Subject: Our own 3.5-inch FPV quadcopter

Hello,

We supply hobby shops whose customers fly freestyle and race through video goggles. We want our own ready-built 3.5-inch FPV quadcopter, about 3,000 a year, at a middle price. Pilots compare prices and break things, but they won't forgive poor flying.

With propellers on, it must fit a 250 x 210 x 70 mm bag compartment. With its battery it may weigh 400 g. It should hover for six minutes. Pilots also add a 50 g action camera, on the usual three-prong joint with an M5 screw. Even then we want thrust of three times the all-up weight.

It has to work with what our shops stock:
- four-cell packs, 14.8 V, 850 mAh, 25 x 24 x 76 mm, 100 g, with an XT60 plug; six-cell packs must run too
- 3.5-inch three-blade propellers, 89 mm across, with a 1.5 mm pilot and two M2 screws 5 mm apart
- a digital camera 19 mm wide, with an M2 thread in each side, and its video sender, 30 mm square and 6 mm high, with M2 holes on a 25.5 mm square

The camera is set by hand anywhere from 15 to 60 degrees up, and must stay there. Nothing of the aircraft may show in a picture 120 degrees wide, and the lens must not take the first knock.

We also need a 2.4 GHz control link, satellite positioning, a beeper for finding it in long grass, and a USB-C socket that can be reached without opening anything.

It flies in dry weather, 0 to 40 °C, over dust and grass. When a rotor's support breaks, the pilot should replace that piece alone, with hand tools. The sides should be a bright colour, with a second colour in the box, changed without tools.

Regards

The designer's answer:

**Keeping the blades out of the picture**

The propellers are given at 89 mm, and the picture must be clear to 60° on each side. I first try a plain X with 166 mm between opposite motors. Each front rotor then sits 59 mm out and about 4 mm behind the lens, and the edge of its disc comes to some 44° off the nose. That is well inside the picture.

So I pull the front rotors back and spread them: 67.3 mm out and 30 mm ahead of the centre, with the rear pair at 66.6 and 68.4 mm behind. The lens is now about 32 mm ahead of the front axes, and the discs stay some 79° off its axis. The diagonal is still 166 mm. Front and rear discs pass with 9 mm between them.

The width follows from the body. Beside the rear disc the body is 19 mm to a side; 3 mm of air and a 44.5 mm blade radius put the axis at 66.6.

**A frame that breaks in pieces**

A single plate with four arms has fewer screws, but one broken arm scraps it. I use four separate arms, 3.5 mm thick, clamped between a 2 mm belly plate and a 2 mm rear plate. Each arm has three screws, and the one at the waist is shared by the front and rear arm. Left and right arms are the same piece turned over.

For the sheet I weigh carbon laminate against phenolic laminate. Carbon is much stiffer, but it conducts and costs more, and the control antenna lies 2 mm under the nose plate, where a conducting sheet would upset it. Motor leads also run along the arms. I take phenolic for plates and arms, routed from sheet, with the arms cut along the fibres.

The rear arm is the worst case. A rotor pulls 4.3 N at 63 mm from the root, where the arm is 9.2 mm wide: 271 N·mm over 18.8 mm³ is 14 MPa, against some 100 MPa for the material. Stiffness is less comfortable. At 7 GPa the tip rises about 1.6 mm at full thrust.

**Four rotors and their current**

Ready to fly, it weighs 355 g: 255 g dry and a 100 g pack. The action camera makes 405 g, or 4.0 N. I estimate 4.3 N per propeller at 32,000 rpm, for 33 mN·m. The bought outrunner gives 24 mN·m rated and 43 peak, so full throttle is for bursts. It drives the propeller directly, with its shaft in two 3 x 6 x 2.5 mm bearings. Two M2 screws on a diagonal hold each motor. At 12 mm apart they see under 3 N from the torque.

At 2,900 rpm per volt the motor suits four cells. On six cells the output is limited to two thirds, which brings the speed back to the same range.

I allow 12.6 A for each motor, or 50 A for all four. The XT60 connector is good for 30 A continuous and 60 A peak. A 470 µF capacitor on the power board takes the spikes.

**Boards on their corners**

The power board and the flight board stand one above the other on rubber grommets, on a 25.5 mm pattern turned by 45°. Set square, their screw heads would land in the arm roots. Turned, the heads fall in the gaps between the arms, and each slanted edge of the power board faces an arm, where three motor leads arrive. The boards' wide corners lie at the waist, between the front and rear discs.

The bay is 20 mm high. Nuts, grommets and lock nuts take 15.8 mm of it. In the nose, where the rear plate ends, the camera has 25.5 mm from belly plate to top plate. Its body sweeps a circle of 23 mm as it tilts.

The pack goes on top, on a rubber pad with two straps. Under the belly it would need long legs and would take every landing. The video sender sits behind the boards, grooves down, level with openings in the side panels.

**A nose that takes the knock**

Two milled 7075 aluminium cheeks carry the camera between silicone dampers, whose squeeze gives the tilt friction. Along the line of sight, the cheeks reach 2 mm or more beyond the lens barrel at every tilt from 15 to 60°. They also limit the picture. They stand 11 mm to the side and at most 4.5 mm ahead of the back of the glass, so they appear at 67°, outside the 60° I need.

The parts that meet the ground are moulded in polyurethane: a nose bumper with a skid, and a guard with a foot on each arm. All five stand 5.5 mm below the belly and keep the antenna clear by 1.5 mm. The tail mount and the action camera's prongs are polyurethane too. Side panels, tail cap and buzzer holder are polycarbonate, for stiffness and, in the panels, for springy clips. At 3,000 aircraft a year moulds are worth cutting. The six standoffs are turned from aluminium bar.

**Leads, assembly and service**

Motor leads run on top of the arms under cloth tape. At the boards, signal leads end in keyed plugs, and their four sockets on the flight board all have different pin counts. No lead is fixed to the top plate, so it lifts off once its screws are out. The battery socket then rests on two arms of the tail mount, and the tail cap lies beside the frame.

Assembly starts at the rear plate. Press the nuts and the video sender's spacers into it, put the board screws through, lay in the arms, and close the sandwich with the belly plate. Add standoffs, guards and motors, then buzzer, antenna, receiver and tail mount. The boards follow, then the camera cage, the bumper and the video sender. Last come the top plate, action mount, tail cap, side panels and propellers.

To change an arm, the pilot pulls off the panel and the arm's guard, cuts the tape, unscrews the motor, takes out the arm's three screws from below and slackens the belly plate's others by four turns. That lets a front arm pass under the head of the board screw at the waist.

**Against the brief**

- Bag: met; 224 x 187 x 63 mm over propellers, feet and straps.
- Mass: 355 g against 400, an estimate to be confirmed on the scales.
- Thrust: to be tested. With the action camera the front pair carries 64%, so it reaches its limit first: 8.6 N / 0.64 is 13.4 N, or 3.4 times the weight.
- Hover: to be tested. At 5 A, 80% of 850 mAh lasts 8 minutes.
- Packs: the four-cell pack fits. Six cells run only with the output limit set. Without it the motors get half as much voltage again and a propeller can burst, so I don't leave it to the pilot. The flight board measures the pack before arming, and above 17.5 V it sets the limit itself and keeps it until the pack is unplugged: four full cells give 16.8 V, six empty ones still 18 V.
- Propellers, camera, video sender and action camera joint: met. The motors have the 1.5 mm pilot and two M2 threads 5 mm apart; the 19 mm camera hangs on M2 screws between cheeks 22 mm apart; the sender's M2 spacers stand on a 25.5 mm square; the joint has three 3.1 mm prongs with a 5.2 mm hole for the M5 screw.
- Tilt: met for range, free from 28° down to 67° up. Holding by friction is to be tested.
- Picture: met for the aircraft itself, clear to 67° each side. At steep tilt a fitted action camera may show at the top; its outline has to be drawn in and the view at 60° worked out before release.
- Lens: missed for a thin branch, which can still get between the cheeks; met against flat ground, where cheeks, bumper or action mount touch before the lens. A bar across the cheeks would show in the picture, so the model has none, and I ask the buyer whether this risk to the lens is acceptable. If it isn't, a clear shield has to be worked out that doesn't spoil the picture.
- Control link, positioning and beeper: fitted.
- USB-C: met; the socket stands upright on the flight board and is reached through a window in the top plate just ahead of the pack. A plug clears the pack by only about 0.4 mm, so a pack strapped further forward has to be moved back first.
- Heat: to be tested. I estimate 97 °C on the power board after a full-throttle run that empties the pack. It depends on the propellers' air and can't bear full current for long standing still. A temperature sensor therefore sits in the middle of the board, and by its reading the board's processors cut the motor current back before it overheats; tests must set the threshold, and leave enough thrust to land. The tests of heat, thrust and hover must cover 0 to 40 °C.
- Dust and grass: to be tested; the bay is open for cooling.
- Replaceable supports: met; a new arm also needs fresh tape.
- Side colours: met for the colours, orange with a black pair in the box. The panels snap on, but changing them without tools isn't proven: the pull they need is to be tested.
- Price: not costed; parts, moulds and assembly have to be priced for 3,000 a year before release.

The arms are the weak spot. About 30 N at a rear tip reaches the material's strength, so a hard crash will break one. With 18 g at its end a rear arm swings at roughly 60 Hz, which the flight controller's tuning must respect. That is low enough to spoil the handling, so good flying isn't shown yet: if flight tests can't tune it out, the arms must be made thicker or of a stiffer laminate. The centre of mass also lies 7 mm ahead of the rotors' middle, so the front motors work harder even without the action camera.

The two safeguards, for six cells and for heat, depend on the boards' own programs and are still to be tested. No aircraft should be released until both work, flight tests have shown good handling and the buyer has accepted the risk to the lens.

design.py (build123d, millimetres) builds the pieces and their assembly, and ends with product, the parts list, where each made piece names the folder of its shop programs. Its other words: bodies: what moves as one, the first standing still; joins: how the copies of a body hold; joints: a tree, each at 0 in the pose drawn; holds_by: the pair that keeps a setting, or hand, or load; stops: copies that meet at the end of a range; cables: drawn only; order: each copy with the way it comes from, and how far; show: about six seconds of the product at work; beside: lies by the product; in_place: wound, tied or threaded where it sits; yearly: how many are made in a year; spec: the ratings, loads, sizes and flows of such a product; drives: what moves each axis; tools: tool points with their payload; balances: it walks, flies, swims or balances. Part 1 of 2:

FILE: design.py
"""The pieces are drawn as it flies: x to the right wing, y to the nose, z up, the origin in the centre hole of the belly.
Corners of outlines are (x, y, radius); of a symmetric outline the right half is given."""

import functools
import math

from build123d import *


# Levels
PLATE = 2
ARM = 3.5
BAY = 20
ARM_TOP = PLATE + ARM
DECK = ARM_TOP + PLATE
CEILING = DECK + BAY
ROOF = CEILING + PLATE

# Screws and their places
M2, M2_PITCH, M2_CLEAR, M2_CORE = 2, 0.4, 2.2, 1.6
BUTTON_D, BUTTON_H, BUTTON_KEY = 3.5, 1.2, 1.3
CAP_D, CAP_H, CAP_KEY = 3.8, 2, 1.5
NUT_FLATS, NUT_H, LOCK_NUT_H = 4, 1.6, 2.2
WASHER_D, WASHER_H = 5, 0.3
PRESS_NUT_HOLE, PRESS_NUT_SHANK, PRESS_NUT_DEPTH, PRESS_NUT_D, PRESS_NUT_H = 3.2, 3.28, 1.8, 4.5, 1
FRONT_ROOT, WAIST_SCREW, REAR_ROOT = (20, 14.8), (11.5, 0), (20, -17)
FRONT_POST, MIDDLE_POST, TAIL_POST = (12, 23.8), (12, -23.8), (10, -74.5)
CHEEK_SCREW, BUMPER_SCREW = (13.8, 44.6), (13.8, 59.4)
CHEEK_TOP_SCREW = (13.5, 50.5)
WIDE_PATTERN, SMALL_PATTERN = 25.5, 20  # the standard M2 patterns of flight controllers and video units
BAY_PATTERN_Y = -47.8
POST_D, POST_EDGE, POST_THREAD, POST_DRILLED = 4, 0.3, 6, 7.5

# Belly plate
BELLY = [(6, 66.5, 1.5), (9.9, 61, 1.2), (11.5, 65, 1), (15, 65, 1.5), (16, 61, 3), (16, 42, 3), (15, 39.5, 3), (15, 22.3, 4.5), (23.8, 21, 0.5),
         (26, 12.3, 0.5), (19, 7.8, 10), (13.2, 0, 7), (25.7, -15.8, 0.5), (22, -25.3, 0.5), (17, -23.8, 4), (13, -28.2, 3), (0, -25.8, 25)]
RECESS = [(9, 56, 1.7), (9, 49.8, 2), (3.5, 45.5, 3), (2.7, 24.8, 2.5)]
RECESS_DEPTH = 0.5
CENTRE_HOLE, ACCESS_HOLE = 9, 3.8
COAX_HOLE_AT, COAX_HOLE = (6.3, 34), 4.5
DRAIN_AT, DRAIN = (8.2, 46), 1.5
BUZZER_AT, BUZZER_SPAN, BUZZER_SCREW, BUZZER_CLEAR = (-5.8, 32.7), 14.2, 1.6, 1.8

# Rear plate
REAR = [(7, 22.3, 1.5), (9, 26.8, 2), (14.8, 26.8, 2.5), (14.8, 21.8, 3), (22.3, 19.5, 2), (23.6, 12.5, 2), (21.5, 9.5, 3), (21.5, -11.5, 3), (24, -16.5, 2),
        (21, -22.5, 2), (15.3, -24, 3), (16, -37.5, 3), (14, -41, 3), (14, -54, 3), (16.5, -58, 3), (16.5, -64.5, 3), (14.5, -68, 3), (12.5, -77.5, 1.5),
        (8, -77.5, 2), (6, -76, 2)]
REAR_WINDOW = [(0, -39.3, 2), (6, -42.5, 1.5), (6, -52.8, 1.5), (0, -56, 2)]
REAR_SLOT = [(2, -61, 1.1), (6.3, -58.3, 1.1), (6, -63, 2), (4.2, -69.3, 1.1), (1.8, -69.3, 1.1)]
REAR_PORT_Y, REAR_PORT = -27.8, (10, 5.5, 1.2)

# Arms; the shank is measured along the arm from the motor's axis
FRONT_MOTOR, REAR_MOTOR = (67.3, 30), (66.6, -68.4)
SHANK = [(-11, 4, 10), (-5.5, 6.8, 5), (3, 6.8, 5), (6.3, 6.5, 3), (9, 6.9, 1.5), (17, 1.6, 1.5)]
ROOT_HALF_WIDTH, FRONT_SHANK, REAR_SHANK = 4.6, 44, 63
FRONT_ARM_ROOT = [(14.8, 21.8, 2), (14.8, 26.6, 2.5), (9, 26.6, 2.5), (4.5, 13, 2), (4.5, 5, 2), (8, 0.05, 1), (14.6, 0.05, 0), (18.7, 7.8, 8)]
REAR_ARM_ROOT = [(14.6, -0.05, 0), (8, -0.05, 1), (4.5, -5, 2), (4.5, -13, 2), (9, -26.6, 2), (14, -26.8, 2), (17, -23.2, 3)]
MOTOR_CIRCLE, SHAFT_HOLE = 12, 4.5  # the standard 4 x M2 on a 12 mm circle
TAPE, FRONT_TAPE, REAR_TAPE = 0.25, (-41, -19), (-51, -20.5)

# Arm guard; rows: along the arm, half width, top, shoulder, sole, half width of the sole
STANCE = 5.5  # the four feet and the skid stand this far below the belly, and keep the control antenna off the ground
GUARD = [(6.3, 7.6, 6.6, 0.9, 0.4, 6), (9, 8.1, 6.8, 0.6, -STANCE, 5.5), (15, 4.9, 6.6, 0.7, 0.2 - STANCE, 1.8), (18.2, 2.7, 6.4, 1, -0.2, 1.2), (19.4, 1, 5.8, 1.5, 1, 0.5)]
GUARD_GRIP = 0.1
GUARD_SLOT, GUARD_SLOT_PITCH, GUARD_SLOT_Z, GUARD_SLOT_ENDS = (1.1, 3.6), 2.2, -2.4, (10.7, 14, 14, 10.7)

# Top plate and battery pad
TOP = [(7.5, 48.5, 2), (9.8, 52, 2), (9.8, 55, 1), (16, 55, 2), (16, 23, 8), (20.4, 9, 8), (20.4, -13, 8), (16.2, -25, 8), (16.2, -68, 4), (13.3, -72, 3),
       (13, -77.5, 2.5), (8.1, -77.5, 1.2), (8.1, -83.6, 1), (2, -83.6, 0.5), (2, -73, 1.5)]  # the satellite module's lead is laid into the notch
TOP_WINDOW = [(0, 6.5, 1.5), (6.3, 3.5, 1.5), (6.3, -4.5, 1.5), (0, -6.5, 1.5)]
TOP_WINDOW_Y, TOP_WINDOW_PITCH, TOP_WINDOWS = 10, 18, 4
PAD, PAD_SIZE = 3, (19.4, 76, 2.5)

# Mount of the action camera
MOUNT = [(7.3, 29.2, 1.5), (9, 21.3, 1), (15.8, 21.3, 2), (15.8, 53.5, 2), (10.6, 53.5, 1.5), (7.5, 48, 2)]
MOUNT_BASE, MOUNT_Y, MOUNT_Z = 2, 38.5, 10.5
PRONG, PRONG_PITCH, PRONG_RADIUS, PRONG_HOLE, PRONG_DRAFT = 3.1, 6.2, 7.5, 5.2, 0.5  # the standard three-prong GoPro joint, with its M5 screw
HINGE_SCREW, HINGE_NUT = (5, 25, 9.5, 2.75, 3), (8, 4.7, 6.2)  # thread, length, head, its height, key; flats, height of the hexagon and over the insert

# Camera cage
CHEEK = [(41.8, PLATE, 0.5), (63.5, PLATE, 1), (67.5, 10, 5), (67.5, 20.5, 6), (62, CEILING, 2), (46, CEILING, 1.5), (41.8, 19, 4)]  # stands before the lens
CHEEK_WINDOW = [(57, 10.7, 1.2), (64.3, 10.7, 1.2), (64.3, 19.3, 1.2), (60.6, 24, 1.2), (57, 24, 1.2)]
CHEEK_IN, CHEEK_WEB, CHEEK_OUT = 11, 2.4, 16
CHEEK_FOOT, CHEEK_BOSS, CHEEK_BOSS_CORNER, CHEEK_THREAD, CHEEK_DRILLED = (62, 9.5), (54.5, 20.3), 1.5, 5.4, 6.2
PIVOT_Y, PIVOT_Z, TILT, TILT_LEAST, TILT_MOST = 51, 15, 25, -28, 67
DAMPER_D, DAMPER_FLANGE, DAMPER_LENGTH, DAMPER_BORE, DAMPER_SQUEEZE = 5, 8, 4.3, 2.1, 0.4
CAMERA, CAMERA_BACK, CAMERA_FRONT, CAMERA_THREAD = 19, 8, 4, 4.5  # the standard 19 mm micro camera
LENS_D, LENS_REACH, GLASS_D, GLASS_SEAT, GLASS = 14, 14, 10, 1.5, 1.2

# Nose bumper and control antenna
BUMPER = [(6.7, 68, 1), (9.9, 62.8, 0.6), (10.8, 66, 0.8), (15.3, 66, 1.5), (16.6, 61.5, 3), (16.4, 51.5, 0.6), (10.3, 51.5, 0.6), (10.3, 56.8, 0.6), (0, 57.8, 30)]
BUMPER_SHEET, BUMPER_LIP = 1.2, 1.8
SKID_FOOT = [(6.4, 67.7, 1), (10.6, 60.5, 1), (10.6, 58, 0.5)]
SKID_SOLE = [(5.2, 65, 1), (8.6, 60.3, 1), (8.6, 58.8, 0.5)]
ANTENNA_Y, ANTENNA_SPAN, ANTENNA_BODY, ANTENNA_SLEEVE, ANTENNA_WIRE = 54, 58, (4, 17), (2.4, 33), 1.1
ANTENNA_COLLARS, ANTENNA_STEM, ANTENNA_GRIP = (3.2, 20.4), (3, 7), 0.3
SADDLE_X, SADDLE, SADDLE_H = 13.35, (5.7, 4.6, 0.5), 4.2

# Tail mount
TAIL = [(13, -74.5, 0), (11.3, -82.6, 1.5), (4, -86.5, 0)]
TAIL_FRONT, TAIL_Z, TAIL_H = -76.5, 21, 4
RING_Y, RING_D, RING_BORE = -88, 11.2, 6.2
TAIL_EYE, TAIL_EYE_D = (6.3, -81), 2
SLEEVE_D, SLEEVE_GRIP, SLEEVE_Z = 6.2, 0.3, (13, 24.3)
CRADLE = [(7.8, -63.6, 1), (11.3, -63.6, 1), (11.3, -74.5, 0), (7.8, -74.5, 0)]

# Side panels; rows: y, and the outside's x at each of the levels
PANEL_WALL = 1.8
PANEL_LEVELS = (0, 9, 21.5, 28)
PANEL_ROWS = [(43, 16.8, 16.9, 16.5, 16), (30, 16.8, 18.4, 18.5, 16), (21, 16.8, 19.4, 20.3, 16), (9, 24, 24.4, 23.4, 20.2), (-13, 24, 24.4, 23.4, 20.2),
              (-25, 16, 16.4, 20.6, 16), (-33, 17.5, 19.2, 19.5, 16), (-65, 19, 19.6, 19, 16), (-68, 15.6, 16, 16.6, 15.6), (-79, 12.8, 13.6, 14.9, 14.6)]
PANEL = [(33, CEILING, 1), (41.3, 12, 2), (41.3, PLATE + 0.2, 1.5), (25.5, PLATE + 0.2, 0.6), (25.5, DECK, 0.5), (19.8, DECK, 0.6), (18.5, 14, 1.5), (12, 14, 4),
         (7, 11, 4), (-9, 11, 4), (-14, 14, 4), (-20, 14, 2), (-21, 10.5, 2), (-24.5, DECK, 1), (-29.5, DECK, 1), (-38, 18.5, 4), (-62.5, 18.5, 2),
         (-70.5, DECK, 1), (-78, DECK + 1, 1.5), (-78, 15, 2), (-74, 21.5, 2), (-74.3, 26.3, 0.6), (-71, 25.5, 1.5), (-67.5, CEILING, 1), (-64.5, CEILING, 0.5),
         (-63, CEILING - 1.5, 0.5), (-29.5, CEILING - 1.5, 0.5), (-27.5, CEILING, 0.5)]
CLIP_Z, CLIP_WIDTH, CLIP_H, CLIP_PAST, CLIP_MOUTH, CLIP_SLIT, CLIP_DRAFT = (12, 25.3), 6.1, 1.2, 1.9, 3.4, 1, 0.7
SPARE_RIGHT_AT, SPARE_RIGHT_HEADING = (50.5, -172.5), 235
SPARE_LEFT_AT, SPARE_LEFT_HEADING = (82.5, -82.5), 52

# Motor, a 1606 outrunner
BELL_D, BELL_TOP, BELL_ROOF = 20.4, 12.8, 1.2
SEAT_D, SEAT_Z = 8.4, 13.8
BASE_H, BASE_ARM, TUBE_D, TUBE_H = 2.5, 3.8, 7.4, 9.8
STATOR_D, STATOR_Z, STACK, YOKE_D, TOOTH, SHOE, SLOT_GAP, TEETH = 16, 4.1, 6, 9, 1.3, 0.6, 1, 12
COIL, COIL_FROM, COIL_TO = 0.55, 4.7, 7.2
AIR_GAP, MAGNET, MAGNET_ARC, MAGNETS, FLUX_RING_D, FLUX_RING_Z = 0.2, 0.8, 21, 14, 19.8, (3.4, 10.6)
SHAFT_D, BEARING_D, BEARING_H, BEARING_RACE, BEARING_Z = 3, 6, 2.5, 4, (1.5, 7.3)  # bearings MR63ZZ
SHAFT_NECK_D = 2  # the bell's seat on the shaft, between the propeller's two threads
PILOT_D, PILOT_H, PROP_SCREWS, PROP_THREAD = 1.5, 4, 5, 3.6  # the standard T-mount: a 1.5 mm pilot between two M2 screws
LEAD_D, LEAD_PITCH = 1.4, 1.5

# Propeller, the standard 3.5 x 2.5 inch T-mount; rows: radius, leading edge, trailing edge, rise from the one to the other, thickness
BLADE = [(3, 2.6, -2.6, 2.2, 2), (8, 4.2, -3.8, 3.3, 1.55), (14, 5.2, -5, 3.8, 1.3), (20, 5, -5.2, 3.8, 1.15), (28, 4, -4.8, 3.2, 0.95), (36, 2.9, -4, 2, 0.75),
         (41, 2.1, -3.4, 1.4, 0.6), (43.3, 1.4, -3.1, 1.1, 0.5), (44.4, 0.3, -2.5, 0.7, 0.4)]
BLADES, TRAILING_EDGE, CAMBER = 3, 0.25, 0.05
AEROFOIL = [(0.02, 0.39), (0.1, 0.78), (0.3, 1), (0.6, 0.76), (1, 0)]  # the NACA four-digit form: shares of the chord and of the thickness
HUB_D, HUB_H, HUB_DRAFT = 9.6, 5, 1

# Boards
VOLTS, MOST_VOLTS, MOTOR_AMPS = 14.8, 25.2, 12.6  # a 4S pack, a full 6S pack, and one motor at full throttle
BOARD, BOARD_HOLE = 1.6, 3
GROMMET_D, GROMMET_H = 4.4, 6
POWER_BOARD = [(7.5, 21, 1), (21.3, 7.2, 1), (21.3, -7.2, 1), (13, -15.5, 3), (8, -22.5, 1), (8, -27.2, 1)]  # it floats 2 mm or more from the standoffs
POWER_BOARD_NOSE = [(-7.5, 28, 1), (-2, 28, 1), (5, 38, 1), (13.5, 38, 2), (13.5, 28.5, 1), (7.5, 28.5, 1)]  # carries the capacitor
FLIGHT_BOARD = [(6.5, 28, 1), (6.5, 20.3, 1), (21, 5.8, 1), (21, -5.8, 1), (4.8, -22, 1)]
PHASE_PAD_REACH, PHASE_PAD_PITCH, PHASE_HOLE = 18.5, 4, 1.4
PLUS_PAD, MINUS_PAD, MAIN_HOLE = (4.6, -24.3), (-0.5, -24.3), 2.7
SOCKET, SOCKET_WALL, PLUG_IN, PLUG_OUT, PLUG_KEY, PLUG_GRIP = (2, 4.3, 2.9), 0.5, 3, 2, 0.2, 0.06  # the standard JST SH: width beyond its pins at 1 mm, depth, height
# Sockets: pins, the way the mouth faces, its distance from the centre and to the side. The first is on the power board, the others are on the flight board,
# where no two have the same number of pins.
SOCKETS = {"power": (8, 90, 27.2, 1.2), "harness": (8, 135, 18.2, 0), "receiver": (7, 45, 18.2, 0), "video": (6, 225, 18.2, 0), "satellite": (4, 315, 18.2, 0)}
USB_Y, USB_WINDOW = 24.7, (13, 7.2, 1.5)  # the window passes the standard USB-C plug's 12.35 x 6.5 body
USB_SOCKET, USB_WALL, USB_DEPTH, USB_TONGUE = (8.94, 3.16, 6.8), 0.3, 6.2, (6.7, 0.7)  # the upright USB-C socket: width, depth, height
THERMISTOR = (2, 1.25, 0.8)
CAPACITOR_AT, CAPACITOR, CAPACITOR_LEGS, CAPACITOR_LEG, CAPACITOR_HOLE = (9.2, 33.2), (10, 12.5), 5, 0.6, 0.8

# Radios, battery and plug
FOAM, FOAM_SQUEEZE = (10, 4, 2), 0.5
VIDEO, VIDEO_H, VIDEO_GROOVE, VIDEO_GROOVES = 30, 6, (1.5, 2), 7
SPACER_H, SPACER_SHANK, SPACER_SEAT = 7, 1.5, 1.6
RECEIVER_AT, RECEIVER = (8.3, 34), (11, 13, 3)
BUZZER_D, BUZZER_H = 9, 5.5
HOLDER_WALL, HOLDER_H, HOLDER_BOSS, HOLDER_PILOT = 1.1, 4.5, 3.8, 1.4
SATELLITE_Y, SATELLITE = -77.5, (16, 12, 4.6)
XT60_Y, XT60_Z, XT60, XT60_KEY, XT60_PINS, XT60_CUP = -66, 22, (15.5, 8.1), 2.5, 7.2, (4.6, 4)  # the standard XT60 plug; the socket's cups are sleeved
XT60_SOCKET_H, XT60_PLUG_H, XT60_WALL, XT60_NOSE, XT60_PLAY = 16, 8, 0.9, 7.6, 0.3
XT60_SCREWS, XT60_EAR, XT60_EAR_H, XT60_CLEAR = 21, 6, 3.5, 2.7  # the panel socket's two ears, with M2.5 nuts moulded in
EAR_SCREW, EAR_PITCH = (2.5, 5, 4.7, 1.4, 1.5), 0.45  # thread, length, head, its height, key
BOOT_AT, BOOT_D, BOOT_GRIP, BOOT_FLANGE = (-11.8, -81.2), 5, 0.5, (6.6, 1.2)
WHIP_LEAN, WHIP_HEADING, WHIP_STEM, WHIP_HEAD = 40, 200, (3, 8), (11, 12)  # it leans out to the left, and looks past the pack
CAP_WALL, CAP_ROUND, GLUE, DRAFT = 1.2, 0.5, 0.1, 0.6
BATTERY_Y, BATTERY, BATTERY_EDGE = -17, (25, 76, 24), 2
OUTLET_Y, OUTLET = -50, (3.6, 7.5, 5)  # where the leads leave the pack's left flank
STRAP, STRAP_WIDTH, FRONT_STRAP_Y, REAR_STRAP_Y, STRAP_SLOT = 1, 15, 12.3, -37, (16.4, 1.7)
STRAP_TAIL, STRAP_TAIL_Z = 39.5, 32.5

BATTERY_Z = ROOF + PAD
HEIGHT = BATTERY_Z + BATTERY[2] + STRAP
POWER_BOARD_Z = DECK + NUT_H + (GROMMET_H - BOARD) / 2
FLIGHT_BOARD_Z = POWER_BOARD_Z + GROMMET_H
VIDEO_Z = DECK + SPACER_H
HOOD_ROOM = SATELLITE[2] + FOAM[2] - FOAM_SQUEEZE
HOOD_H = HOOD_ROOM + CAP_WALL
ON_FOOT = (Align.CENTER, Align.CENTER, Align.MIN)
HANGING = (Align.CENTER, Align.CENTER, Align.MAX)


def pairs(*spots):
    """Each place and its twin on the left side."""
    return [(side * x, y) for x, y in spots for side in (1, -1)]


def square(size, y=0):
    return pairs((size / 2, y + size / 2), (size / 2, y - size / 2))


def polar(radius, angle):
    return radius * math.cos(math.radians(angle)), radius * math.sin(math.radians(angle))


def both_halves(half):
    return half + [(-x, y, r) for x, y, r in reversed(half) if x]


def outline(corners, plane=Plane.XY):
    """A sketch through rounded corners, facing the way its plane does."""
    area = sum(a[0] * b[1] - b[0] * a[1] for a, b in zip(corners, corners[1:] + corners[:1]))
    with BuildSketch(plane) as sketch:
        Polygon(*[(x, y) for x, y, _ in (corners if area > 0 else corners[::-1])], align=None)
        for x, y, radius in corners:
            if radius:
                fillet(sketch.vertices().sort_by_distance((x, y, 0))[0], radius)
    return sketch.sketch


def heading(root, motor):
    return math.degrees(math.atan2(motor[1] - root[1], motor[0] - root[0]))


def mouth(name):
    """The middle of a socket's opening on its board, with x pointing out of it."""
    _, facing, reach, aside = SOCKETS[name]
    return Rot(0, 0, facing) * Pos(reach, aside)


FRONT_SWEEP, REAR_SWEEP = heading(FRONT_ROOT, FRONT_MOTOR), heading(REAR_ROOT, REAR_MOTOR)
ARM_SCREWS = pairs(FRONT_ROOT, WAIST_SCREW, REAR_ROOT)
POSTS = pairs(FRONT_POST, MIDDLE_POST, TAIL_POST)
STACK_SCREWS = [polar(WIDE_PATTERN / math.sqrt(2), angle) for angle in (0, 90, 180, 270)]
VIDEO_SCREWS = square(WIDE_PATTERN, BAY_PATTERN_Y)
MOUNT_SCREWS = pairs(FRONT_POST, CHEEK_TOP_SCREW)
EAR_SCREWS = pairs((XT60_SCREWS / 2, XT60_Y))
BUZZER_SCREWS = [(BUZZER_AT[0], BUZZER_AT[1] + way * BUZZER_SPAN / 2) for way in (1, -1)]
FORKS = [(FRONT_POST, CLIP_Z), (MIDDLE_POST, CLIP_Z), (TAIL_POST, CLIP_Z[:1])]
TOP_WINDOW_SPOTS = [(0, TOP_WINDOW_Y - k * TOP_WINDOW_PITCH) for k in range(TOP_WINDOWS)]
PAD_Y = sum(y for _, y in TOP_WINDOW_SPOTS) / TOP_WINDOWS

# Name, the motor's place with x along its arm, a blade's direction, the diagonal of its two screws, turning sense seen from above
ROTORS = [("front right", Pos(*FRONT_MOTOR) * Rot(0, 0, FRONT_SWEEP), 77, 45, 1),
          ("front left", Pos(-FRONT_MOTOR[0], FRONT_MOTOR[1]) * Rot(0, 0, 180 - FRONT_SWEEP), 14, 45, -1),
          ("rear right", Pos(*REAR_MOTOR) * Rot(0, 0, REAR_SWEEP), 59, 45, -1),
          ("rear left", Pos(-REAR_MOTOR[0], REAR_MOTOR[1]) * Rot(0, 0, 180 - REAR_SWEEP), 12, 135, 1)]



def make_belly_plate():
    with BuildPart() as plate:
        extrude(outline(both_halves(BELLY)), PLATE)
        extrude(outline(both_halves(RECESS)), RECESS_DEPTH, mode=Mode.SUBTRACT)  # bed of the antenna and its lead
        Hole(CENTRE_HOLE / 2)
        with Locations(*ARM_SCREWS, *pairs(FRONT_POST, MIDDLE_POST, CHEEK_SCREW, BUMPER_SCREW)):
            Hole(M2_CLEAR / 2)
        with Locations(*square(SMALL_PATTERN), *STACK_SCREWS[1::2]):  # a key reaches the board screws through these
            Hole(ACCESS_HOLE / 2)
        with Locations(*BUZZER_SCREWS):
            Hole(BUZZER_CLEAR / 2)
        with Locations(COAX_HOLE_AT):
            Hole(COAX_HOLE / 2)
        with Locations(DRAIN_AT):
            Hole(DRAIN / 2)
    return plate.part


def make_rear_plate():
    with BuildPart() as plate:
        extrude(outline(both_halves(REAR)), PLATE)
        extrude(outline(both_halves(REAR_WINDOW)), PLATE, mode=Mode.SUBTRACT)
        for side in (1, -1):
            extrude(outline([(side * x, y, r) for x, y, r in REAR_SLOT]), PLATE, mode=Mode.SUBTRACT)
        with BuildSketch(), Locations((0, REAR_PORT_Y)):
            RectangleRounded(*REAR_PORT)
        extrude(amount=PLATE, mode=Mode.SUBTRACT)
        Hole(CENTRE_HOLE / 2)
        with Locations(*POSTS, *STACK_SCREWS, *square(SMALL_PATTERN), *VIDEO_SCREWS, *square(SMALL_PATTERN, BAY_PATTERN_Y)):
            Hole(M2_CLEAR / 2)
        with Locations(*[(x, y, PLATE) for x, y in VIDEO_SCREWS]):  # seats of the video unit's spacers
            Hole(PRESS_NUT_HOLE / 2, SPACER_SEAT)
        with Locations(*ARM_SCREWS):
            Hole(PRESS_NUT_HOLE / 2)
    return plate.part


def arm(motor, sweep, shank, root, holes):
    """A right arm, with the motor at the origin and the shank along x, the way the fibres run. Turned over, it is the left one."""
    def on_arm(x, y):
        return tuple((Rot(0, 0, -sweep) * Pos(x - motor[0], y - motor[1])).position)[:2]

    edge = [(-shank, ROOT_HALF_WIDTH, 5), *SHANK]
    with BuildPart() as piece:
        extrude(outline([(s, -t, r) for s, t, r in edge] + edge[::-1] + [(*on_arm(x, y), r) for x, y, r in root]), ARM)
        Hole(SHAFT_HOLE / 2)
        with PolarLocations(MOTOR_CIRCLE / 2, 4, 45):
            Hole(M2_CLEAR / 2)
        with Locations(*[on_arm(x, y) for x, y in (*holes, WAIST_SCREW)]):  # the waist screw keys the front and the rear arm together
            Hole(M2_CLEAR / 2)
        with Locations(on_arm(SMALL_PATTERN / 2, math.copysign(SMALL_PATTERN / 2, motor[1]))):
            Hole(ACCESS_HOLE / 2)
    return piece.part


def make_front_arm():
    return arm(FRONT_MOTOR, FRONT_SWEEP, FRONT_SHANK, FRONT_ARM_ROOT, (FRONT_ROOT, FRONT_POST))


def make_rear_arm():
    return arm(REAR_MOTOR, REAR_SWEEP, REAR_SHANK, REAR_ARM_ROOT, (REAR_ROOT, MIDDLE_POST))


def top_windows():
    return [outline([(x, y + middle, r) for x, y, r in both_halves(TOP_WINDOW)]) for _, middle in TOP_WINDOW_SPOTS]


def make_top_plate():
    with BuildPart() as plate:
        extrude(outline(both_halves(TOP)), PLATE)
        for window in top_windows():  # they save weight, and the first is the way to the boot button
            extrude(window, PLATE, mode=Mode.SUBTRACT)
        with BuildSketch():
            with Locations(*pairs(*[((BATTERY[0] + STRAP) / 2, y) for y in (FRONT_STRAP_Y, REAR_STRAP_Y)])):
                SlotOverall(*STRAP_SLOT, rotation=90)
            with Locations((0, XT60_Y)):
                RectangleRounded(XT60[0] + 2 * XT60_PLAY, XT60[1] + 2 * XT60_PLAY, 1.1)
            with Locations((0, USB_Y)):
                RectangleRounded(*USB_WINDOW)
        extrude(amount=PLATE, mode=Mode.SUBTRACT)
        with Locations(*POSTS, *pairs(CHEEK_TOP_SCREW)):
            Hole(M2_CLEAR / 2)
        with Locations(*EAR_SCREWS):
            Hole(XT60_CLEAR / 2)
    return plate.part


def make_battery_pad():
    with BuildPart() as pad:
        with BuildSketch(), Locations((0, PAD_Y)):
            RectangleRounded(*PAD_SIZE)
        extrude(amount=PAD)
        for window in top_windows():
            extrude(window, PAD, mode=Mode.SUBTRACT)
    return pad.part


def make_standoff():
    with BuildPart() as post:
        Cylinder(POST_D / 2, BAY, align=ON_FOOT)
        chamfer(post.edges().filter_by(GeomType.CIRCLE), POST_EDGE)
        for end in (Pos(0, 0, BAY), Rot(180, 0, 0)):
            with Locations(end):
                Cylinder(M2 / 2, POST_THREAD, align=HANGING, mode=Mode.SUBTRACT)
                Cylinder(M2_CORE / 2, POST_DRILLED, align=HANGING, mode=Mode.SUBTRACT)
    return post.part


# Camera cage

def make_right_cheek():
    inside = Plane.YZ.offset(CHEEK_IN)
    (foot_y, foot_z), (boss_y, boss_z) = CHEEK_FOOT, CHEEK_BOSS
    relief = [(0, foot_z, 0), (foot_y, foot_z, CHEEK_BOSS_CORNER), (foot_y, 0, 0), (80, 0, 0), (80, ROOF, 0), (boss_y, ROOF, 0), (boss_y, boss_z, CHEEK_BOSS_CORNER), (0, boss_z, 0)]
    with BuildPart() as cheek:
        extrude(outline(CHEEK, inside), CHEEK_OUT - CHEEK_IN)
        extrude(outline(relief, inside.offset(CHEEK_WEB)), CHEEK_OUT, mode=Mode.SUBTRACT)  # leaves the foot and the top boss standing on a web
        extrude(outline(CHEEK_WINDOW, inside), CHEEK_WEB, mode=Mode.SUBTRACT)
        with Locations(inside * Pos(PIVOT_Y, PIVOT_Z)):
            Hole(DAMPER_D / 2)
        with Locations(Pos(*CHEEK_TOP_SCREW, CEILING), *[Pos(x, y, PLATE) * Rot(180, 0, 0) for x, y in (CHEEK_SCREW, BUMPER_SCREW)]):
            Cylinder(M2 / 2, CHEEK_THREAD, align=HANGING, mode=Mode.SUBTRACT)
            Cylinder(M2_CORE / 2, CHEEK_DRILLED, align=HANGING, mode=Mode.SUBTRACT)
    return cheek.part


def make_left_cheek():
    with BuildPart() as cheek:
        add(mirror(make_right_cheek(), Plane.YZ, mode=Mode.PRIVATE))
    return cheek.part


def make_camera_damper():
    """Its flange is squeezed between camera and cheek, and its friction keeps the tilt."""
    with BuildPart() as damper:
        Cylinder(DAMPER_FLANGE / 2, CHEEK_IN - CAMERA / 2 + DAMPER_SQUEEZE, align=HANGING)
        Cylinder(DAMPER_D / 2, DAMPER_LENGTH - (CHEEK_IN - CAMERA / 2), align=ON_FOOT)
        chamfer(damper.edges().sort_by(Axis.Z)[-1], 0.3)
        Hole(DAMPER_BORE / 2)
    return damper.part


# Mouldings

def guard_pocket():
    """The room for the arm's tip; it narrows toward the tip, where it grips."""
    (neck, neck_width, _), (ear, ear_width, _), (tip, tip_width, _) = SHANK[-3:]
    rows = [(neck, neck_width + 0.05, 0), (ear, ear_width - GUARD_GRIP, 0.03), (tip, tip_width, GUARD_GRIP)]
    with BuildPart() as pocket:
        for s, half_width, grip in rows:
            with BuildSketch(Plane.YZ.offset(s)), Locations((0, PLATE + ARM / 2)):
                Rectangle(2 * half_width, ARM - 2 * grip)
        loft(ruled=True)
    return pocket.part


def guard_slots():
    """They core the foot out, and leave five ribs on its inner ramp."""
    with BuildPart() as slots:
        for k, end in enumerate(GUARD_SLOT_ENDS):
            with BuildSketch(Plane.YZ.offset(GUARD[0][0])), Locations(((k - (len(GUARD_SLOT_ENDS) - 1) / 2) * GUARD_SLOT_PITCH, GUARD_SLOT_Z)):
                Rectangle(*GUARD_SLOT)
            extrude(amount=end - GUARD[0][0], taper=DRAFT)
    return slots.part


def make_arm_guard():
    with BuildPart() as guard:
        for s, wide, top, shoulder, sole, sole_wide in GUARD:
            edge = min(0.7, wide / 2)
            half = [(sole_wide, sole), (wide, shoulder), (wide, top - edge), (wide - edge, top)]
            with BuildSketch(Plane.YZ.offset(s)):
                Polygon(*half, *[(-t, z) for t, z in reversed(half)], align=None)
        loft(ruled=True)
        add(guard_pocket(), mode=Mode.SUBTRACT)
        add(guard_slots(), mode=Mode.SUBTRACT)
    return guard.part


def antenna_groove(length):
    """Open toward the belly plate, which shuts it."""
    with BuildPart() as groove:
        with BuildSketch(Plane.YZ), Locations((ANTENNA_Y, 0)):
            SlotCenterToCenter(ANTENNA_BODY[0], ANTENNA_SLEEVE[0] - ANTENNA_GRIP, rotation=90)
        extrude(amount=length / 2, both=True)
    return groove.part


def make_nose_bumper():
    below = Plane.XY.offset(-BUMPER_SHEET)
    with BuildPart() as bumper:
        extrude(outline(both_halves(BUMPER), below), BUMPER_SHEET)
        loft([outline(both_halves(SKID_FOOT), below), outline(both_halves(SKID_SOLE), Plane.XY.offset(-STANCE))])
        with BuildSketch(below), Locations(*pairs((SADDLE_X, ANTENNA_Y))):
            RectangleRounded(*SADDLE)
        extrude(amount=BUMPER_SHEET - SADDLE_H)
        with BuildSketch(), Locations((0, (BUMPER[0][1] + BELLY[0][1]) / 2)):  # lip before the plate's nose
            RectangleRounded(2 * BELLY[0][0], BUMPER[0][1] - BELLY[0][1] - 0.2, 0.5)
        extrude(amount=BUMPER_LIP)
        add(antenna_groove(ANTENNA_SPAN), mode=Mode.SUBTRACT)
        with Locations(*pairs(BUMPER_SCREW)):
            Hole(M2_CLEAR / 2)
    return bumper.part


def make_tail_mount():
    with BuildPart() as mount:
        bridge = both_halves([(TAIL_POST[0] - SLEEVE_D / 2 - 1.5, TAIL_FRONT, 1), (TAIL_POST[0] - 2, TAIL_POST[1], 0), *TAIL])
        extrude(outline(bridge, Plane.XY.offset(TAIL_Z)), TAIL_H / 2, both=True)
        with BuildSketch(Plane.XY.offset(TAIL_Z)) as ring, Locations((0, RING_Y)):  # takes the stem of a long-range video antenna
            RegularPolygon(RING_D / 2, 8, major_radius=False, rotation=22.5)
            fillet(ring.vertices(), 2.5)
        extrude(amount=TAIL_H / 2, both=True)
        for end in SLEEVE_Z:
            with BuildSketch(Plane.XY.offset(TAIL_Z)), Locations(*pairs(TAIL_POST)):
                Circle(SLEEVE_D / 2)
            extrude(amount=end - TAIL_Z, taper=1)
        for side in (1, -1):  # the battery socket's ears lie on these arms while the top plate is off
            for end in (TAIL_Z - TAIL_H / 2, CEILING - XT60_EAR_H):
                extrude(outline([(side * x, y, r) for x, y, r in CRADLE], Plane.XY.offset(TAIL_Z)), end - TAIL_Z)
        with Locations(*pairs(TAIL_POST)):
            Hole((POST_D - SLEEVE_GRIP) / 2)
        with Locations(*pairs(TAIL_EYE)):
            Hole(TAIL_EYE_D / 2)
        with Locations((0, RING_Y)):
            Hole(RING_BORE / 2)
    return mount.part


def xt60_section(grown=0, z=0):
    """Its two cut corners, on the minus side, key the plug."""
    x, y, key = XT60[0] / 2 + grown, XT60[1] / 2 + grown, XT60_KEY + 0.6 * grown
    corners = [(x, y, 0.3), (key - x, y, 0.3), (-x, y - key, 0.3), (-x, key - y, 0.3), (key - x, -y, 0.3), (x, -y, 0.3)]
    return outline(corners, Plane.XY.offset(z))


def cap_room():
    with BuildPart() as room:
        with BuildSketch(), Locations((0, SATELLITE_Y)):
            RectangleRounded(SATELLITE[0] + 2 * GLUE, SATELLITE[1] + 2 * GLUE, CAP_ROUND)
        extrude(amount=HOOD_ROOM, taper=DRAFT)
        fillet(room.faces().sort_by(Axis.Z)[-1].edges(), CAP_ROUND - GLUE)
    return room.part


def make_tail_cap():
    """A hood over the satellite module, between two screw bosses, with a collar for the video antenna."""
    boss = M2_CLEAR + 2 * CAP_WALL
    with BuildPart() as cap:
        with BuildSketch():
            with Locations((0, SATELLITE_Y)):
                RectangleRounded(SATELLITE[0] + 2 * (GLUE + CAP_WALL), SATELLITE[1] + 2 * (GLUE + CAP_WALL), CAP_ROUND + CAP_WALL)
            with Locations((0, TAIL_POST[1])):
                SlotCenterToCenter(2 * TAIL_POST[0], boss)
            with Locations((-TAIL_POST[0], TAIL_POST[1])):  # ties the collar to the left boss
                Rectangle(boss - CAP_WALL / 2, TAIL_POST[1] - BOOT_AT[1], align=(Align.CENTER, Align.MAX))
            with Locations(BOOT_AT):
                Circle(BOOT_D / 2 + CAP_WALL)
        extrude(amount=HOOD_H, taper=DRAFT)
        add(cap_room(), mode=Mode.SUBTRACT)
        with BuildSketch():
            with Locations(*pairs(TAIL_POST)):
                Circle(M2_CLEAR / 2)
            with Locations(BOOT_AT):
                Circle(BOOT_D / 2)
        extrude(amount=HOOD_H, taper=-DRAFT, mode=Mode.SUBTRACT)
    return cap.part


def make_action_mount():
    """The four front top screws hold it; its base is cut away round the USB window."""
    top, foot = MOUNT_Z + PRONG_RADIUS, PRONG_RADIUS + 0.3
    side_view = [(MOUNT_Y - foot, 0, 0), (MOUNT_Y + foot, 0, 0), *[(MOUNT_Y + way * PRONG_RADIUS, top, PRONG_RADIUS - 0.1) for way in (1, -1)]]
    with BuildPart() as mount:
        with BuildSketch(Plane.XY.offset(MOUNT_BASE)), Locations((0, MOUNT_Y)), GridLocations(PRONG_PITCH, 1, 3, 1):
            Rectangle(PRONG, 3 * PRONG_RADIUS)
        extrude(amount=top, taper=PRONG_DRAFT)
        extrude(outline(side_view, Plane.YZ), 2 * PRONG_PITCH, both=True, mode=Mode.INTERSECT)
        with Locations(Plane.YZ * Pos(MOUNT_Y, MOUNT_Z)):
            Hole(PRONG_HOLE / 2)
        extrude(outline(both_halves(MOUNT)), MOUNT_BASE)
        with Locations(*MOUNT_SCREWS):
            Hole(M2_CLEAR / 2)
    return mount.part


def make_buzzer_holder():
    """A ring round the buzzer between two screw bosses."""
    with BuildPart() as holder:
        with BuildSketch():
            Circle(BUZZER_D / 2 + GLUE + HOLDER_WALL)
            SlotCenterToCenter(BUZZER_SPAN, HOLDER_BOSS, rotation=90)
        extrude(amount=HOLDER_H, taper=DRAFT)
        with BuildSketch():
            Circle(BUZZER_D / 2 + GLUE)
        extrude(amount=HOLDER_H, taper=DRAFT, mode=Mode.SUBTRACT)
        with GridLocations(1, BUZZER_SPAN, 1, 2):
            Hole(HOLDER_PILOT / 2)
    return holder.part


def panel_skin(outer, inner, rows=PANEL_ROWS, levels=PANEL_LEVELS):
    """What lies between two depths under the right panel's faceted outside."""
    with BuildPart() as skin:
        for y, *reach in rows:
            side = list(zip(reach, levels))
            with BuildSketch(Plane.XZ.offset(-y)):
                Polygon(*[(x - outer, z) for x, z in side], *[(x - inner, z) for x, z in reversed(side)], align=None)
        loft(ruled=True)
    return skin.part


@functools.cache
def make_right_panel():
    widest = max(row[2] for row in PANEL_ROWS)
    with BuildPart() as clips:  # five forks that snap onto the standoffs; their round seats let go under a firm pull
        for (x, y), levels in FORKS:
            with BuildSketch(Plane.YZ.offset(x - CLIP_PAST)), Locations(*[(y, z) for z in levels]):
                Rectangle(CLIP_WIDTH, CLIP_H)
            extrude(amount=widest - x, taper=-CLIP_DRAFT)
            with BuildSketch(), Locations((x, y)):
                Circle(POST_D / 2)
                Polygon((0, CLIP_MOUTH / 2), (-1.3, CLIP_MOUTH / 2), (-CLIP_PAST - 0.1, POST_D / 2 + 0.1), (-CLIP_PAST - 0.1, -POST_D / 2 - 0.1),
                        (-1.3, -CLIP_MOUTH / 2), (0, -CLIP_MOUTH / 2), align=None)
                with GridLocations(1, CLIP_MOUTH - CLIP_SLIT, 1, 2):  # slits free the prongs back to the wall; the rib between them is the stop
                    Trapezoid(CLIP_SLIT, widest - x, 90 - CLIP_DRAFT, rotation=-90, align=(Align.CENTER, Align.MIN))
            extrude(amount=CEILING, mode=Mode.SUBTRACT)
        add(panel_skin(PANEL_WALL / 3, widest), mode=Mode.INTERSECT)
    with BuildPart() as panel:
        add(panel_skin(0, PANEL_WALL))
        extrude(outline(PANEL, Plane.YZ), 2 * widest, mode=Mode.INTERSECT)
        add(clips.part)
    return panel.part


def make_left_panel():
    with BuildPart() as panel:
        add(mirror(make_right_panel(), Plane.YZ, mode=Mode.PRIVATE))
    return panel.part


# Boards

def board(corners):
    with BuildPart() as laminate:
        extrude(outline(corners), BOARD)
        with Locations(*STACK_SCREWS):
            Hole(BOARD_HOLE / 2)
    return laminate.part


def phase_pad(side, end, k):
    """Where a motor lead is soldered, on a slanted edge of the power board; k is -1, 0 or 1, from the middle line outward."""
    return side * (PHASE_PAD_REACH + k * PHASE_PAD_PITCH) / math.sqrt(2), end * (PHASE_PAD_REACH - k * PHASE_PAD_PITCH) / math.sqrt(2)


def make_power_board():
    with BuildPart() as laminate:
        add(board(both_halves(POWER_BOARD) + POWER_BOARD_NOSE))
        with Locations(PLUS_PAD, MINUS_PAD):
            Hole(MAIN_HOLE / 2)
        with Locations(*[phase_pad(side, end, k) for side in (1, -1) for end in (1, -1) for k in (-1, 0, 1)]):
            Hole(PHASE_HOLE / 2)
        with Locations(CAPACITOR_AT), GridLocations(CAPACITOR_LEGS, 1, 2, 1):
            Hole(CAPACITOR_HOLE / 2)
    return laminate.part


def make_flight_board():
    return board(both_halves(FLIGHT_BOARD))


# The motor, bought as a unit

def ring(bore, outside, low, high):
    with BuildPart() as piece:
        with BuildSketch(Plane.XY.offset(low)):
            Circle(outside / 2)
            Circle(bore / 2, mode=Mode.SUBTRACT)
        extrude(amount=high - low)
    return piece.part


def make_motor_base():
    with BuildPart() as base:
        with BuildSketch():
            Circle(TUBE_D / 2 + 1)
            for angle in (45, 135):
                SlotCenterToCenter(MOTOR_CIRCLE, BASE_ARM, rotation=angle)
        extrude(amount=BASE_H)
        Cylinder(TUBE_D / 2 + 0.4, STATOR_Z, align=ON_FOOT)  # the stator sits on this step
        Cylinder(TUBE_D / 2, TUBE_H, align=ON_FOOT)
        Hole(BEARING_D / 2 - 0.5)  # leaves the shoulder between the bearings
        Cylinder(BEARING_D / 2, BEARING_Z[0] + BEARING_H, align=ON_FOOT, mode=Mode.SUBTRACT)
        with Locations((0, 0, TUBE_H)):
            Cylinder(BEARING_D / 2, BEARING_H, align=HANGING, mode=Mode.SUBTRACT)
        with PolarLocations(MOTOR_CIRCLE / 2, 4, 45):
            Hole(M2 / 2)
    return base.part


def make_motor_stator():
    with BuildPart() as stator:
        with BuildSketch(Plane.XY.offset(STATOR_Z)):
            Circle(STATOR_D / 2)
            Circle(STATOR_D / 2 - SHOE, mode=Mode.SUBTRACT)
            with PolarLocations(STATOR_D / 2, TEETH, 180 / TEETH):
                Rectangle(3 * SHOE, SLOT_GAP, mode=Mode.SUBTRACT)
            with PolarLocations((STATOR_D - SHOE) / 4, TEETH):
                Rectangle((STATOR_D - SHOE) / 2, TOOTH)
            Circle(YOKE_D / 2)
            Circle(TUBE_D / 2, mode=Mode.SUBTRACT)
        extrude(amount=STACK)
    return stator.part


def make_motor_winding():
    with BuildPart() as coil:
        with BuildSketch(Plane.YZ.offset(COIL_FROM)), Locations((0, STATOR_Z + STACK / 2)):
            RectangleRounded(TOOTH + 2 * COIL, STACK + 3.5 * COIL, 2 * COIL)
            Rectangle(TOOTH, STACK, mode=Mode.SUBTRACT)
        extrude(amount=COIL_TO - COIL_FROM)
    with BuildPart() as winding:
        with PolarLocations(0, TEETH):
            add(coil.part)
        add(ring(2 * COIL_FROM + 0.4, 2 * COIL_FROM + 1.6, STATOR_Z - COIL - 0.2, STATOR_Z - 0.2))  # the links from coil to coil
    return winding.part


def make_motor_bearing():
    with BuildPart() as outer:
        add(ring(BEARING_RACE + 0.06, BEARING_D, 0, BEARING_H))
        for low in (0, BEARING_H - 0.2):  # the shields lie below the faces
            add(ring(BEARING_RACE, BEARING_D - 0.9, low, low + 0.2), mode=Mode.SUBTRACT)
    return outer.part


def make_motor_race():
    return ring(SHAFT_D, BEARING_RACE, 0, BEARING_H)


def make_motor_shaft():
    with BuildPart() as shaft:
        with Locations((0, 0, BEARING_Z[0])):
            Cylinder(SHAFT_D / 2, TUBE_H - BEARING_Z[0], align=ON_FOOT)
            Cylinder(SHAFT_NECK_D / 2, SEAT_Z - 1 - BEARING_Z[0], align=ON_FOOT)
            Cylinder(PILOT_D / 2, SEAT_Z + PILOT_H - BEARING_Z[0], align=ON_FOOT)
            chamfer(shaft.edges().sort_by(Axis.Z)[-1], 0.3)
            Cylinder(BEARING_RACE / 2, BUTTON_H, align=HANGING)  # head of the screw that keeps the bell on
        with BuildSketch(Plane.XY.offset(BEARING_Z[0] - BUTTON_H)):
            RegularPolygon(CAP_KEY / 2, 6, major_radius=False)
        extrude(amount=1, mode=Mode.SUBTRACT)
    return shaft.part


def make_motor_magnets():
    bore = STATOR_D + 2 * AIR_GAP
    with BuildPart() as magnet:
        with BuildSketch(Plane.XZ), Locations((bore / 2, STATOR_Z - 0.3)):
            Rectangle(MAGNET + 0.1, STACK + 0.6, align=(Align.MIN, Align.MIN))
        revolve(axis=Axis.Z, revolution_arc=MAGNET_ARC)
    with BuildPart() as rotor:
        add(ring(bore + 2 * MAGNET, FLUX_RING_D, *FLUX_RING_Z))
        with PolarLocations(0, MAGNETS):
            add(magnet.part)
    return rotor.part


def make_motor_bell():
    under = BELL_TOP - BELL_ROOF
    with BuildPart() as bell:
        with BuildSketch(Plane.XZ):
            Polygon((SHAFT_NECK_D / 2, TUBE_H), (BEARING_RACE / 2, TUBE_H), (BEARING_RACE / 2, SEAT_Z - PROP_THREAD), (SEAT_D / 2 - 0.4, SEAT_Z - PROP_THREAD), (SEAT_D / 2, under),
                    (STATOR_D / 2 + 0.5, under), (STATOR_D / 2 + 1, FLUX_RING_Z[1]), (FLUX_RING_D / 2, FLUX_RING_Z[1]), (FLUX_RING_D / 2, FLUX_RING_Z[0]),
                    (BELL_D / 2, FLUX_RING_Z[0]), (BELL_D / 2, under), (BELL_D / 2 - BELL_ROOF, BELL_TOP), (SEAT_D / 2 + 0.6, BELL_TOP), (SEAT_D / 2, SEAT_Z),
                    (PILOT_D / 2, SEAT_Z), (PILOT_D / 2, SEAT_Z - 1), (SHAFT_NECK_D / 2, SEAT_Z - 1), align=None)
        revolve(axis=Axis.Z)
        with BuildSketch(Plane.XY.offset(under - 0.1)) as vents:  # between six spokes
            Circle(STATOR_D / 2 + 0.4)
            Circle(SEAT_D / 2 + 0.7, mode=Mode.SUBTRACT)
            for angle in (0, 60, 120):
                Rectangle(BELL_D, 1.5, rotation=angle, mode=Mode.SUBTRACT)
            fillet(vents.vertices(), 0.7)
        extrude(amount=2 * BELL_ROOF, mode=Mode.SUBTRACT)
        with Locations((0, PROP_SCREWS / 2, SEAT_Z), (0, -PROP_SCREWS / 2, SEAT_Z)):
            Cylinder(M2 / 2, PROP_THREAD, align=HANGING, mode=Mode.SUBTRACT)
    return bell.part


# Other bought parts

def camber_point(row, share):
    """The middle of a blade's section at that share of the chord behind the leading edge, as (y, z)."""
    _, lead, trail, rise, _ = row
    return lead + (trail - lead) * share, HUB_H / 2 + rise * (0.5 - share) + 4 * CAMBER * (lead - trail) * share * (1 - share)


def blade_side(row, way):
    """The back (1) or the face (-1) of a section, from behind its round nose to the trailing edge."""
    return [Vector(camber_point(row, share)) + (0, way * (full * row[4] + (1 - full) * share * TRAILING_EDGE) / 2) for share, full in AEROFOIL]


@functools.cache
def make_ccw_propeller():
    turns = [math.sqrt(share) for share, _ in AEROFOIL]
    with BuildPart() as blade:
        for row in BLADE:
            back, face = blade_side(row, 1), blade_side(row, -1)
            with BuildSketch(Plane.YZ.offset(row[0])):
                with BuildLine():
                    add(Edge.make_spline([*face[::-1], Vector(camber_point(row, 0)), *back], parameters=[*[-t for t in turns[::-1]], 0, *turns]))
                    Line(back[-1], face[-1])
                make_face()
        loft()
    with BuildPart() as propeller:
        with BuildSketch(Plane.XY.offset(HUB_H / 2)):
            Circle(HUB_D / 2)
        extrude(amount=HUB_H / 2, both=True, taper=HUB_DRAFT)
        with PolarLocations(0, BLADES):
            add(blade.part)
        Hole(PILOT_D / 2 + 0.02)
        with Locations((0, PROP_SCREWS / 2), (0, -PROP_SCREWS / 2)):
            Hole(M2_CLEAR / 2)
    return propeller.part


def make_cw_propeller():
    with BuildPart() as propeller:
        add(mirror(make_ccw_propeller(), Plane.XZ, mode=Mode.PRIVATE))
    return propeller.part


def socket_screw(d, length, head_d, head_h, key, domed):
    with BuildPart() as screw:
        Cylinder(d / 2, length, align=HANGING)
        chamfer(screw.edges().sort_by(Axis.Z)[0], 0.2)
        Cylinder(head_d / 2, head_h, align=ON_FOOT)
        fillet(screw.edges().sort_by(Axis.Z)[-1], 0.75 * head_h if domed else 0.2)
        with BuildSketch(Plane.XY.offset(head_h)):
            RegularPolygon(key / 2, 6, major_radius=False)
        extrude(amount=-0.6 * head_h, mode=Mode.SUBTRACT)
    return screw.part


def make_button_screw(length):
    return socket_screw(M2, length, BUTTON_D, BUTTON_H, BUTTON_KEY, True)


def make_propeller_screw():
    return socket_screw(M2, 8, CAP_D, CAP_H, CAP_KEY, False)


def make_buzzer_screw():
    return socket_screw(BUZZER_SCREW, 6, 3, 1.3, BUTTON_KEY, True)


def make_socket_screw():
    return socket_screw(*EAR_SCREW, True)


def make_hinge_screw():
    return socket_screw(*HINGE_SCREW, True)


def hexagon_nut(d, flats, high):
    with BuildPart() as nut:
        with BuildSketch():
            RegularPolygon(flats / 2, 6, major_radius=False, rotation=30)
            Circle(d / 2, mode=Mode.SUBTRACT)
        extrude(amount=high)
    return nut.part


def insert_nut(d, flats, high, overall):
    with BuildPart() as nut:
        add(hexagon_nut(d, flats, high))
        add(ring(d, 0.95 * flats, high, overall))
        chamfer(nut.faces().sort_by(Axis.Z)[-1].outer_wire().edges(), 0.3)
    return nut.part


def make_nut():
    return hexagon_nut(M2, NUT_FLATS, NUT_H)


def make_lock_nut():
    return insert_nut(M2, NUT_FLATS, NUT_H, LOCK_NUT_H)


def make_hinge_nut():
    return insert_nut(HINGE_SCREW[0], *HINGE_NUT)


def make_washer():
    return ring(M2_CLEAR, WASHER_D, 0, WASHER_H)


def broaching_nut(shank, high):
    with BuildPart() as nut:
        Cylinder(PRESS_NUT_SHANK / 2, shank, align=HANGING)
        chamfer(nut.edges().sort_by(Axis.Z)[0], 0.3)
        Cylinder(PRESS_NUT_D / 2, high, align=ON_FOOT)
        Hole(M2 / 2)
    return nut.part


def make_press_nut():
    return broaching_nut(PRESS_NUT_DEPTH, PRESS_NUT_H)


def make_video_spacer():
    return broaching_nut(SPACER_SHANK, SPACER_H)

def make_grommet():
    with BuildPart() as grommet:
        Cylinder(GROMMET_D / 2, GROMMET_H)
        chamfer(grommet.edges().filter_by(GeomType.CIRCLE), 0.4)
        add(ring(BOARD_HOLE, 2 * GROMMET_D, -BOARD / 2, BOARD / 2), mode=Mode.SUBTRACT)
        Hole(M2 / 2)
    return grommet.part


def make_camera():
    """It looks along +y and tilts about x."""
    with BuildPart() as camera:
        with Locations((0, (CAMERA_FRONT - CAMERA_BACK) / 2)):
            Box(CAMERA, CAMERA_FRONT + CAMERA_BACK, CAMERA)
        chamfer(camera.edges().filter_by(Axis.X), 1.5)
        with BuildSketch():
            Polygon((0, CAMERA_FRONT), (LENS_D / 2 - 1, CAMERA_FRONT), (LENS_D / 2 - 1, LENS_REACH - 5), (LENS_D / 2, LENS_REACH - 4), (LENS_D / 2, LENS_REACH - 0.5),
                    (LENS_D / 2 - 0.5, LENS_REACH), (GLASS_D / 2, LENS_REACH), (GLASS_D / 2, LENS_REACH - GLASS_SEAT), (0, LENS_REACH - GLASS_SEAT), align=None)
        revolve(axis=Axis.Y)
        for side in (1, -1):
            with Locations(Pos(side * CAMERA / 2) * Rot(0, side * 90, 0)):
                Cylinder(M2 / 2, CAMERA_THREAD, align=HANGING, mode=Mode.SUBTRACT)
    return camera.part


def make_camera_lens():
    with BuildPart() as glass:
        with BuildSketch(Plane.XZ.offset(GLASS_SEAT - LENS_REACH)):
            Circle(GLASS_D / 2)
        extrude(amount=-GLASS)
        fillet(glass.edges().filter_by(GeomType.CIRCLE).sort_by(Axis.Y)[-1], 0.9)
    return glass.part


def make_video_unit():
    with BuildPart() as unit:
        with BuildSketch():
            RectangleRounded(VIDEO, VIDEO, 2.5)
        extrude(amount=VIDEO_H)
        with GridLocations(2 * VIDEO_GROOVE[0], 1, VIDEO_GROOVES, 1):  # cooling grooves, facing the deck
            Box(VIDEO_GROOVE[0], VIDEO, VIDEO_GROOVE[1], align=ON_FOOT, mode=Mode.SUBTRACT)
        with Locations(*square(WIDE_PATTERN)):
            Hole(M2_CLEAR / 2)
    return unit.part


def make_receiver():
    with BuildPart() as receiver:
        Box(*RECEIVER, align=ON_FOOT)
        fillet(receiver.edges().filter_by(Axis.Y), 1)
    return receiver.part


def make_control_antenna():
    with BuildPart() as antenna:
        for d, length in (ANTENNA_BODY, ANTENNA_COLLARS, ANTENNA_SLEEVE, (ANTENNA_WIRE, ANTENNA_SPAN)):
            Cylinder(d / 2, length, rotation=(0, 90, 0))
        with BuildSketch(Plane.XZ):
            Circle(ANTENNA_STEM[0] / 2)
        extrude(amount=ANTENNA_STEM[1], taper=4)
    return antenna.part


def make_video_antenna():
    """Its rubber boot hangs below the origin; the stem leans toward +x."""
    with BuildPart() as antenna:
        Cylinder((BOOT_D + BOOT_GRIP) / 2, HOOD_H, align=HANGING)
        chamfer(antenna.edges().sort_by(Axis.Z)[0], 0.5)
        Cylinder(BOOT_FLANGE[0] / 2, BOOT_FLANGE[1], align=ON_FOOT)
        with Locations(Pos(0, 0, BOOT_FLANGE[1]) * Rot(0, WHIP_LEAN, 0)):
            Cylinder(WHIP_STEM[0] / 2, WHIP_STEM[1], align=ON_FOOT)
            with Locations((0, 0, WHIP_STEM[1])):
                Cylinder(WHIP_HEAD[0] / 2, WHIP_HEAD[1], align=ON_FOOT)
        fillet(antenna.edges().filter_by(GeomType.CIRCLE).group_by(SortBy.RADIUS)[-1], 2.5)
    return antenna.part


def make_satellite_module():
    wide, long, high = SATELLITE
    with BuildPart() as module:
        with BuildSketch():
            RectangleRounded(wide, long, 0.5)
        extrude(amount=high - 2)
        with BuildSketch():  # ceramic patch
            RectangleRounded(long - 1, long - 1, 1)
        extrude(amount=high)
    return module.part


def make_buzzer():
    with BuildPart() as buzzer:
        Cylinder(BUZZER_D / 2, BUZZER_H, align=ON_FOOT)
        with Locations((0, 0, BUZZER_H)):
            Hole(1, 1)
    return buzzer.part


def make_capacitor():
    with BuildPart() as capacitor:
        Cylinder(CAPACITOR[0] / 2, CAPACITOR[1], align=ON_FOOT)
        fillet(capacitor.edges().filter_by(GeomType.CIRCLE), 0.6)
        with GridLocations(CAPACITOR_LEGS, 1, 2, 1):
            Cylinder(CAPACITOR_LEG / 2, BOARD + 1, align=HANGING)
    return capacitor.part


def make_temperature_sensor():
    with BuildPart() as sensor:
        Box(*THERMISTOR, align=ON_FOOT)
    return sensor.part


def make_usb_socket():
    """It stands on the flight board and opens upward."""
    wide, deep, high = USB_SOCKET
    with BuildPart() as socket:
        with BuildSketch():
            SlotOverall(wide, deep)
        extrude(amount=high)
        with BuildSketch(Plane.XY.offset(high)):
            SlotOverall(wide - 2 * USB_WALL, deep - 2 * USB_WALL)
            Rectangle(*USB_TONGUE, mode=Mode.SUBTRACT)
        extrude(amount=-USB_DEPTH, mode=Mode.SUBTRACT)
    return socket.part


def make_socket(pins):
    """It opens toward +x."""
    over, deep, high = SOCKET
    with BuildPart() as socket:
        Box(deep, pins + over, high, align=(Align.MAX, Align.CENTER, Align.MIN))
        with Locations((0, 0, high / 2)):
            Box(2 * PLUG_IN, pins + over - 2 * SOCKET_WALL, high - 2 * SOCKET_WALL, mode=Mode.SUBTRACT)
            chamfer(socket.faces().sort_by(Axis.X)[-1].inner_wires()[0].edges(), PLUG_KEY)
            with Locations((0, 0, high / 2 - SOCKET_WALL)):  # keyway
                Box(2 * PLUG_IN, 1, 2 * PLUG_KEY, mode=Mode.SUBTRACT)
    return socket.part


def make_plug(pins):
    over, _, high = SOCKET
    with BuildPart() as plug, Locations((0, 0, high / 2)):
        Box(PLUG_IN - 0.1, pins + over - 2 * SOCKET_WALL + PLUG_GRIP, high - 2 * SOCKET_WALL, align=(Align.MAX, Align.CENTER, Align.CENTER))
        chamfer(plug.faces().sort_by(Axis.X)[0].edges(), PLUG_KEY)
        Box(PLUG_OUT, pins + over, high - 0.2, align=(Align.MIN, Align.CENTER, Align.CENTER))
        with Locations((0, 0, high / 2 - SOCKET_WALL)):  # key
            Box(PLUG_IN - 1, 0.9, 2 * PLUG_KEY - 0.1, align=(Align.MAX, Align.CENTER, Align.CENTER))
    return plug.part


def make_foam_tape():
    with BuildPart() as tape:
        Box(*FOAM, align=ON_FOOT)
    return tape.part


def make_battery_socket():
    with BuildPart() as socket:
        extrude(xt60_section(), XT60_SOCKET_H)
        chamfer(socket.faces().sort_by(Axis.Z)[-1].edges(), 0.25)
        with BuildSketch(Plane.XY.offset(CEILING - XT60_Z)):  # the ears bear on the top plate from below
            SlotCenterToCenter(XT60_SCREWS, XT60_EAR)
            with GridLocations(XT60_SCREWS, 1, 2, 1):
                Circle(EAR_SCREW[0] / 2, mode=Mode.SUBTRACT)
        extrude(amount=-XT60_EAR_H)
        extrude(xt60_section(-XT60_WALL, XT60_SOCKET_H), -XT60_NOSE - 0.2, mode=Mode.SUBTRACT)
        with GridLocations(XT60_PINS, 1, 2, 1):  # solder cups
            Cylinder(XT60_CUP[0] / 2, XT60_CUP[1], align=HANGING)
    return socket.part


def make_battery_plug():
    with BuildPart() as plug:
        extrude(xt60_section(0.02 - XT60_WALL), -XT60_NOSE)
        chamfer(plug.faces().sort_by(Axis.Z)[0].edges(), 0.2)
        extrude(xt60_section(), XT60_PLUG_H)
    return plug.part


def make_battery():
    with BuildPart() as pack:
        Box(*BATTERY, align=ON_FOOT)
        fillet(pack.edges(), BATTERY_EDGE)
        with BuildSketch(Plane.XY.offset(BATTERY_EDGE)), Locations((-BATTERY[0] / 2, OUTLET_Y - BATTERY_Y)):
            RectangleRounded(2 * OUTLET[0], OUTLET[1], 1.5)
        extrude(amount=OUTLET[2] - BATTERY_EDGE)
    return pack.part
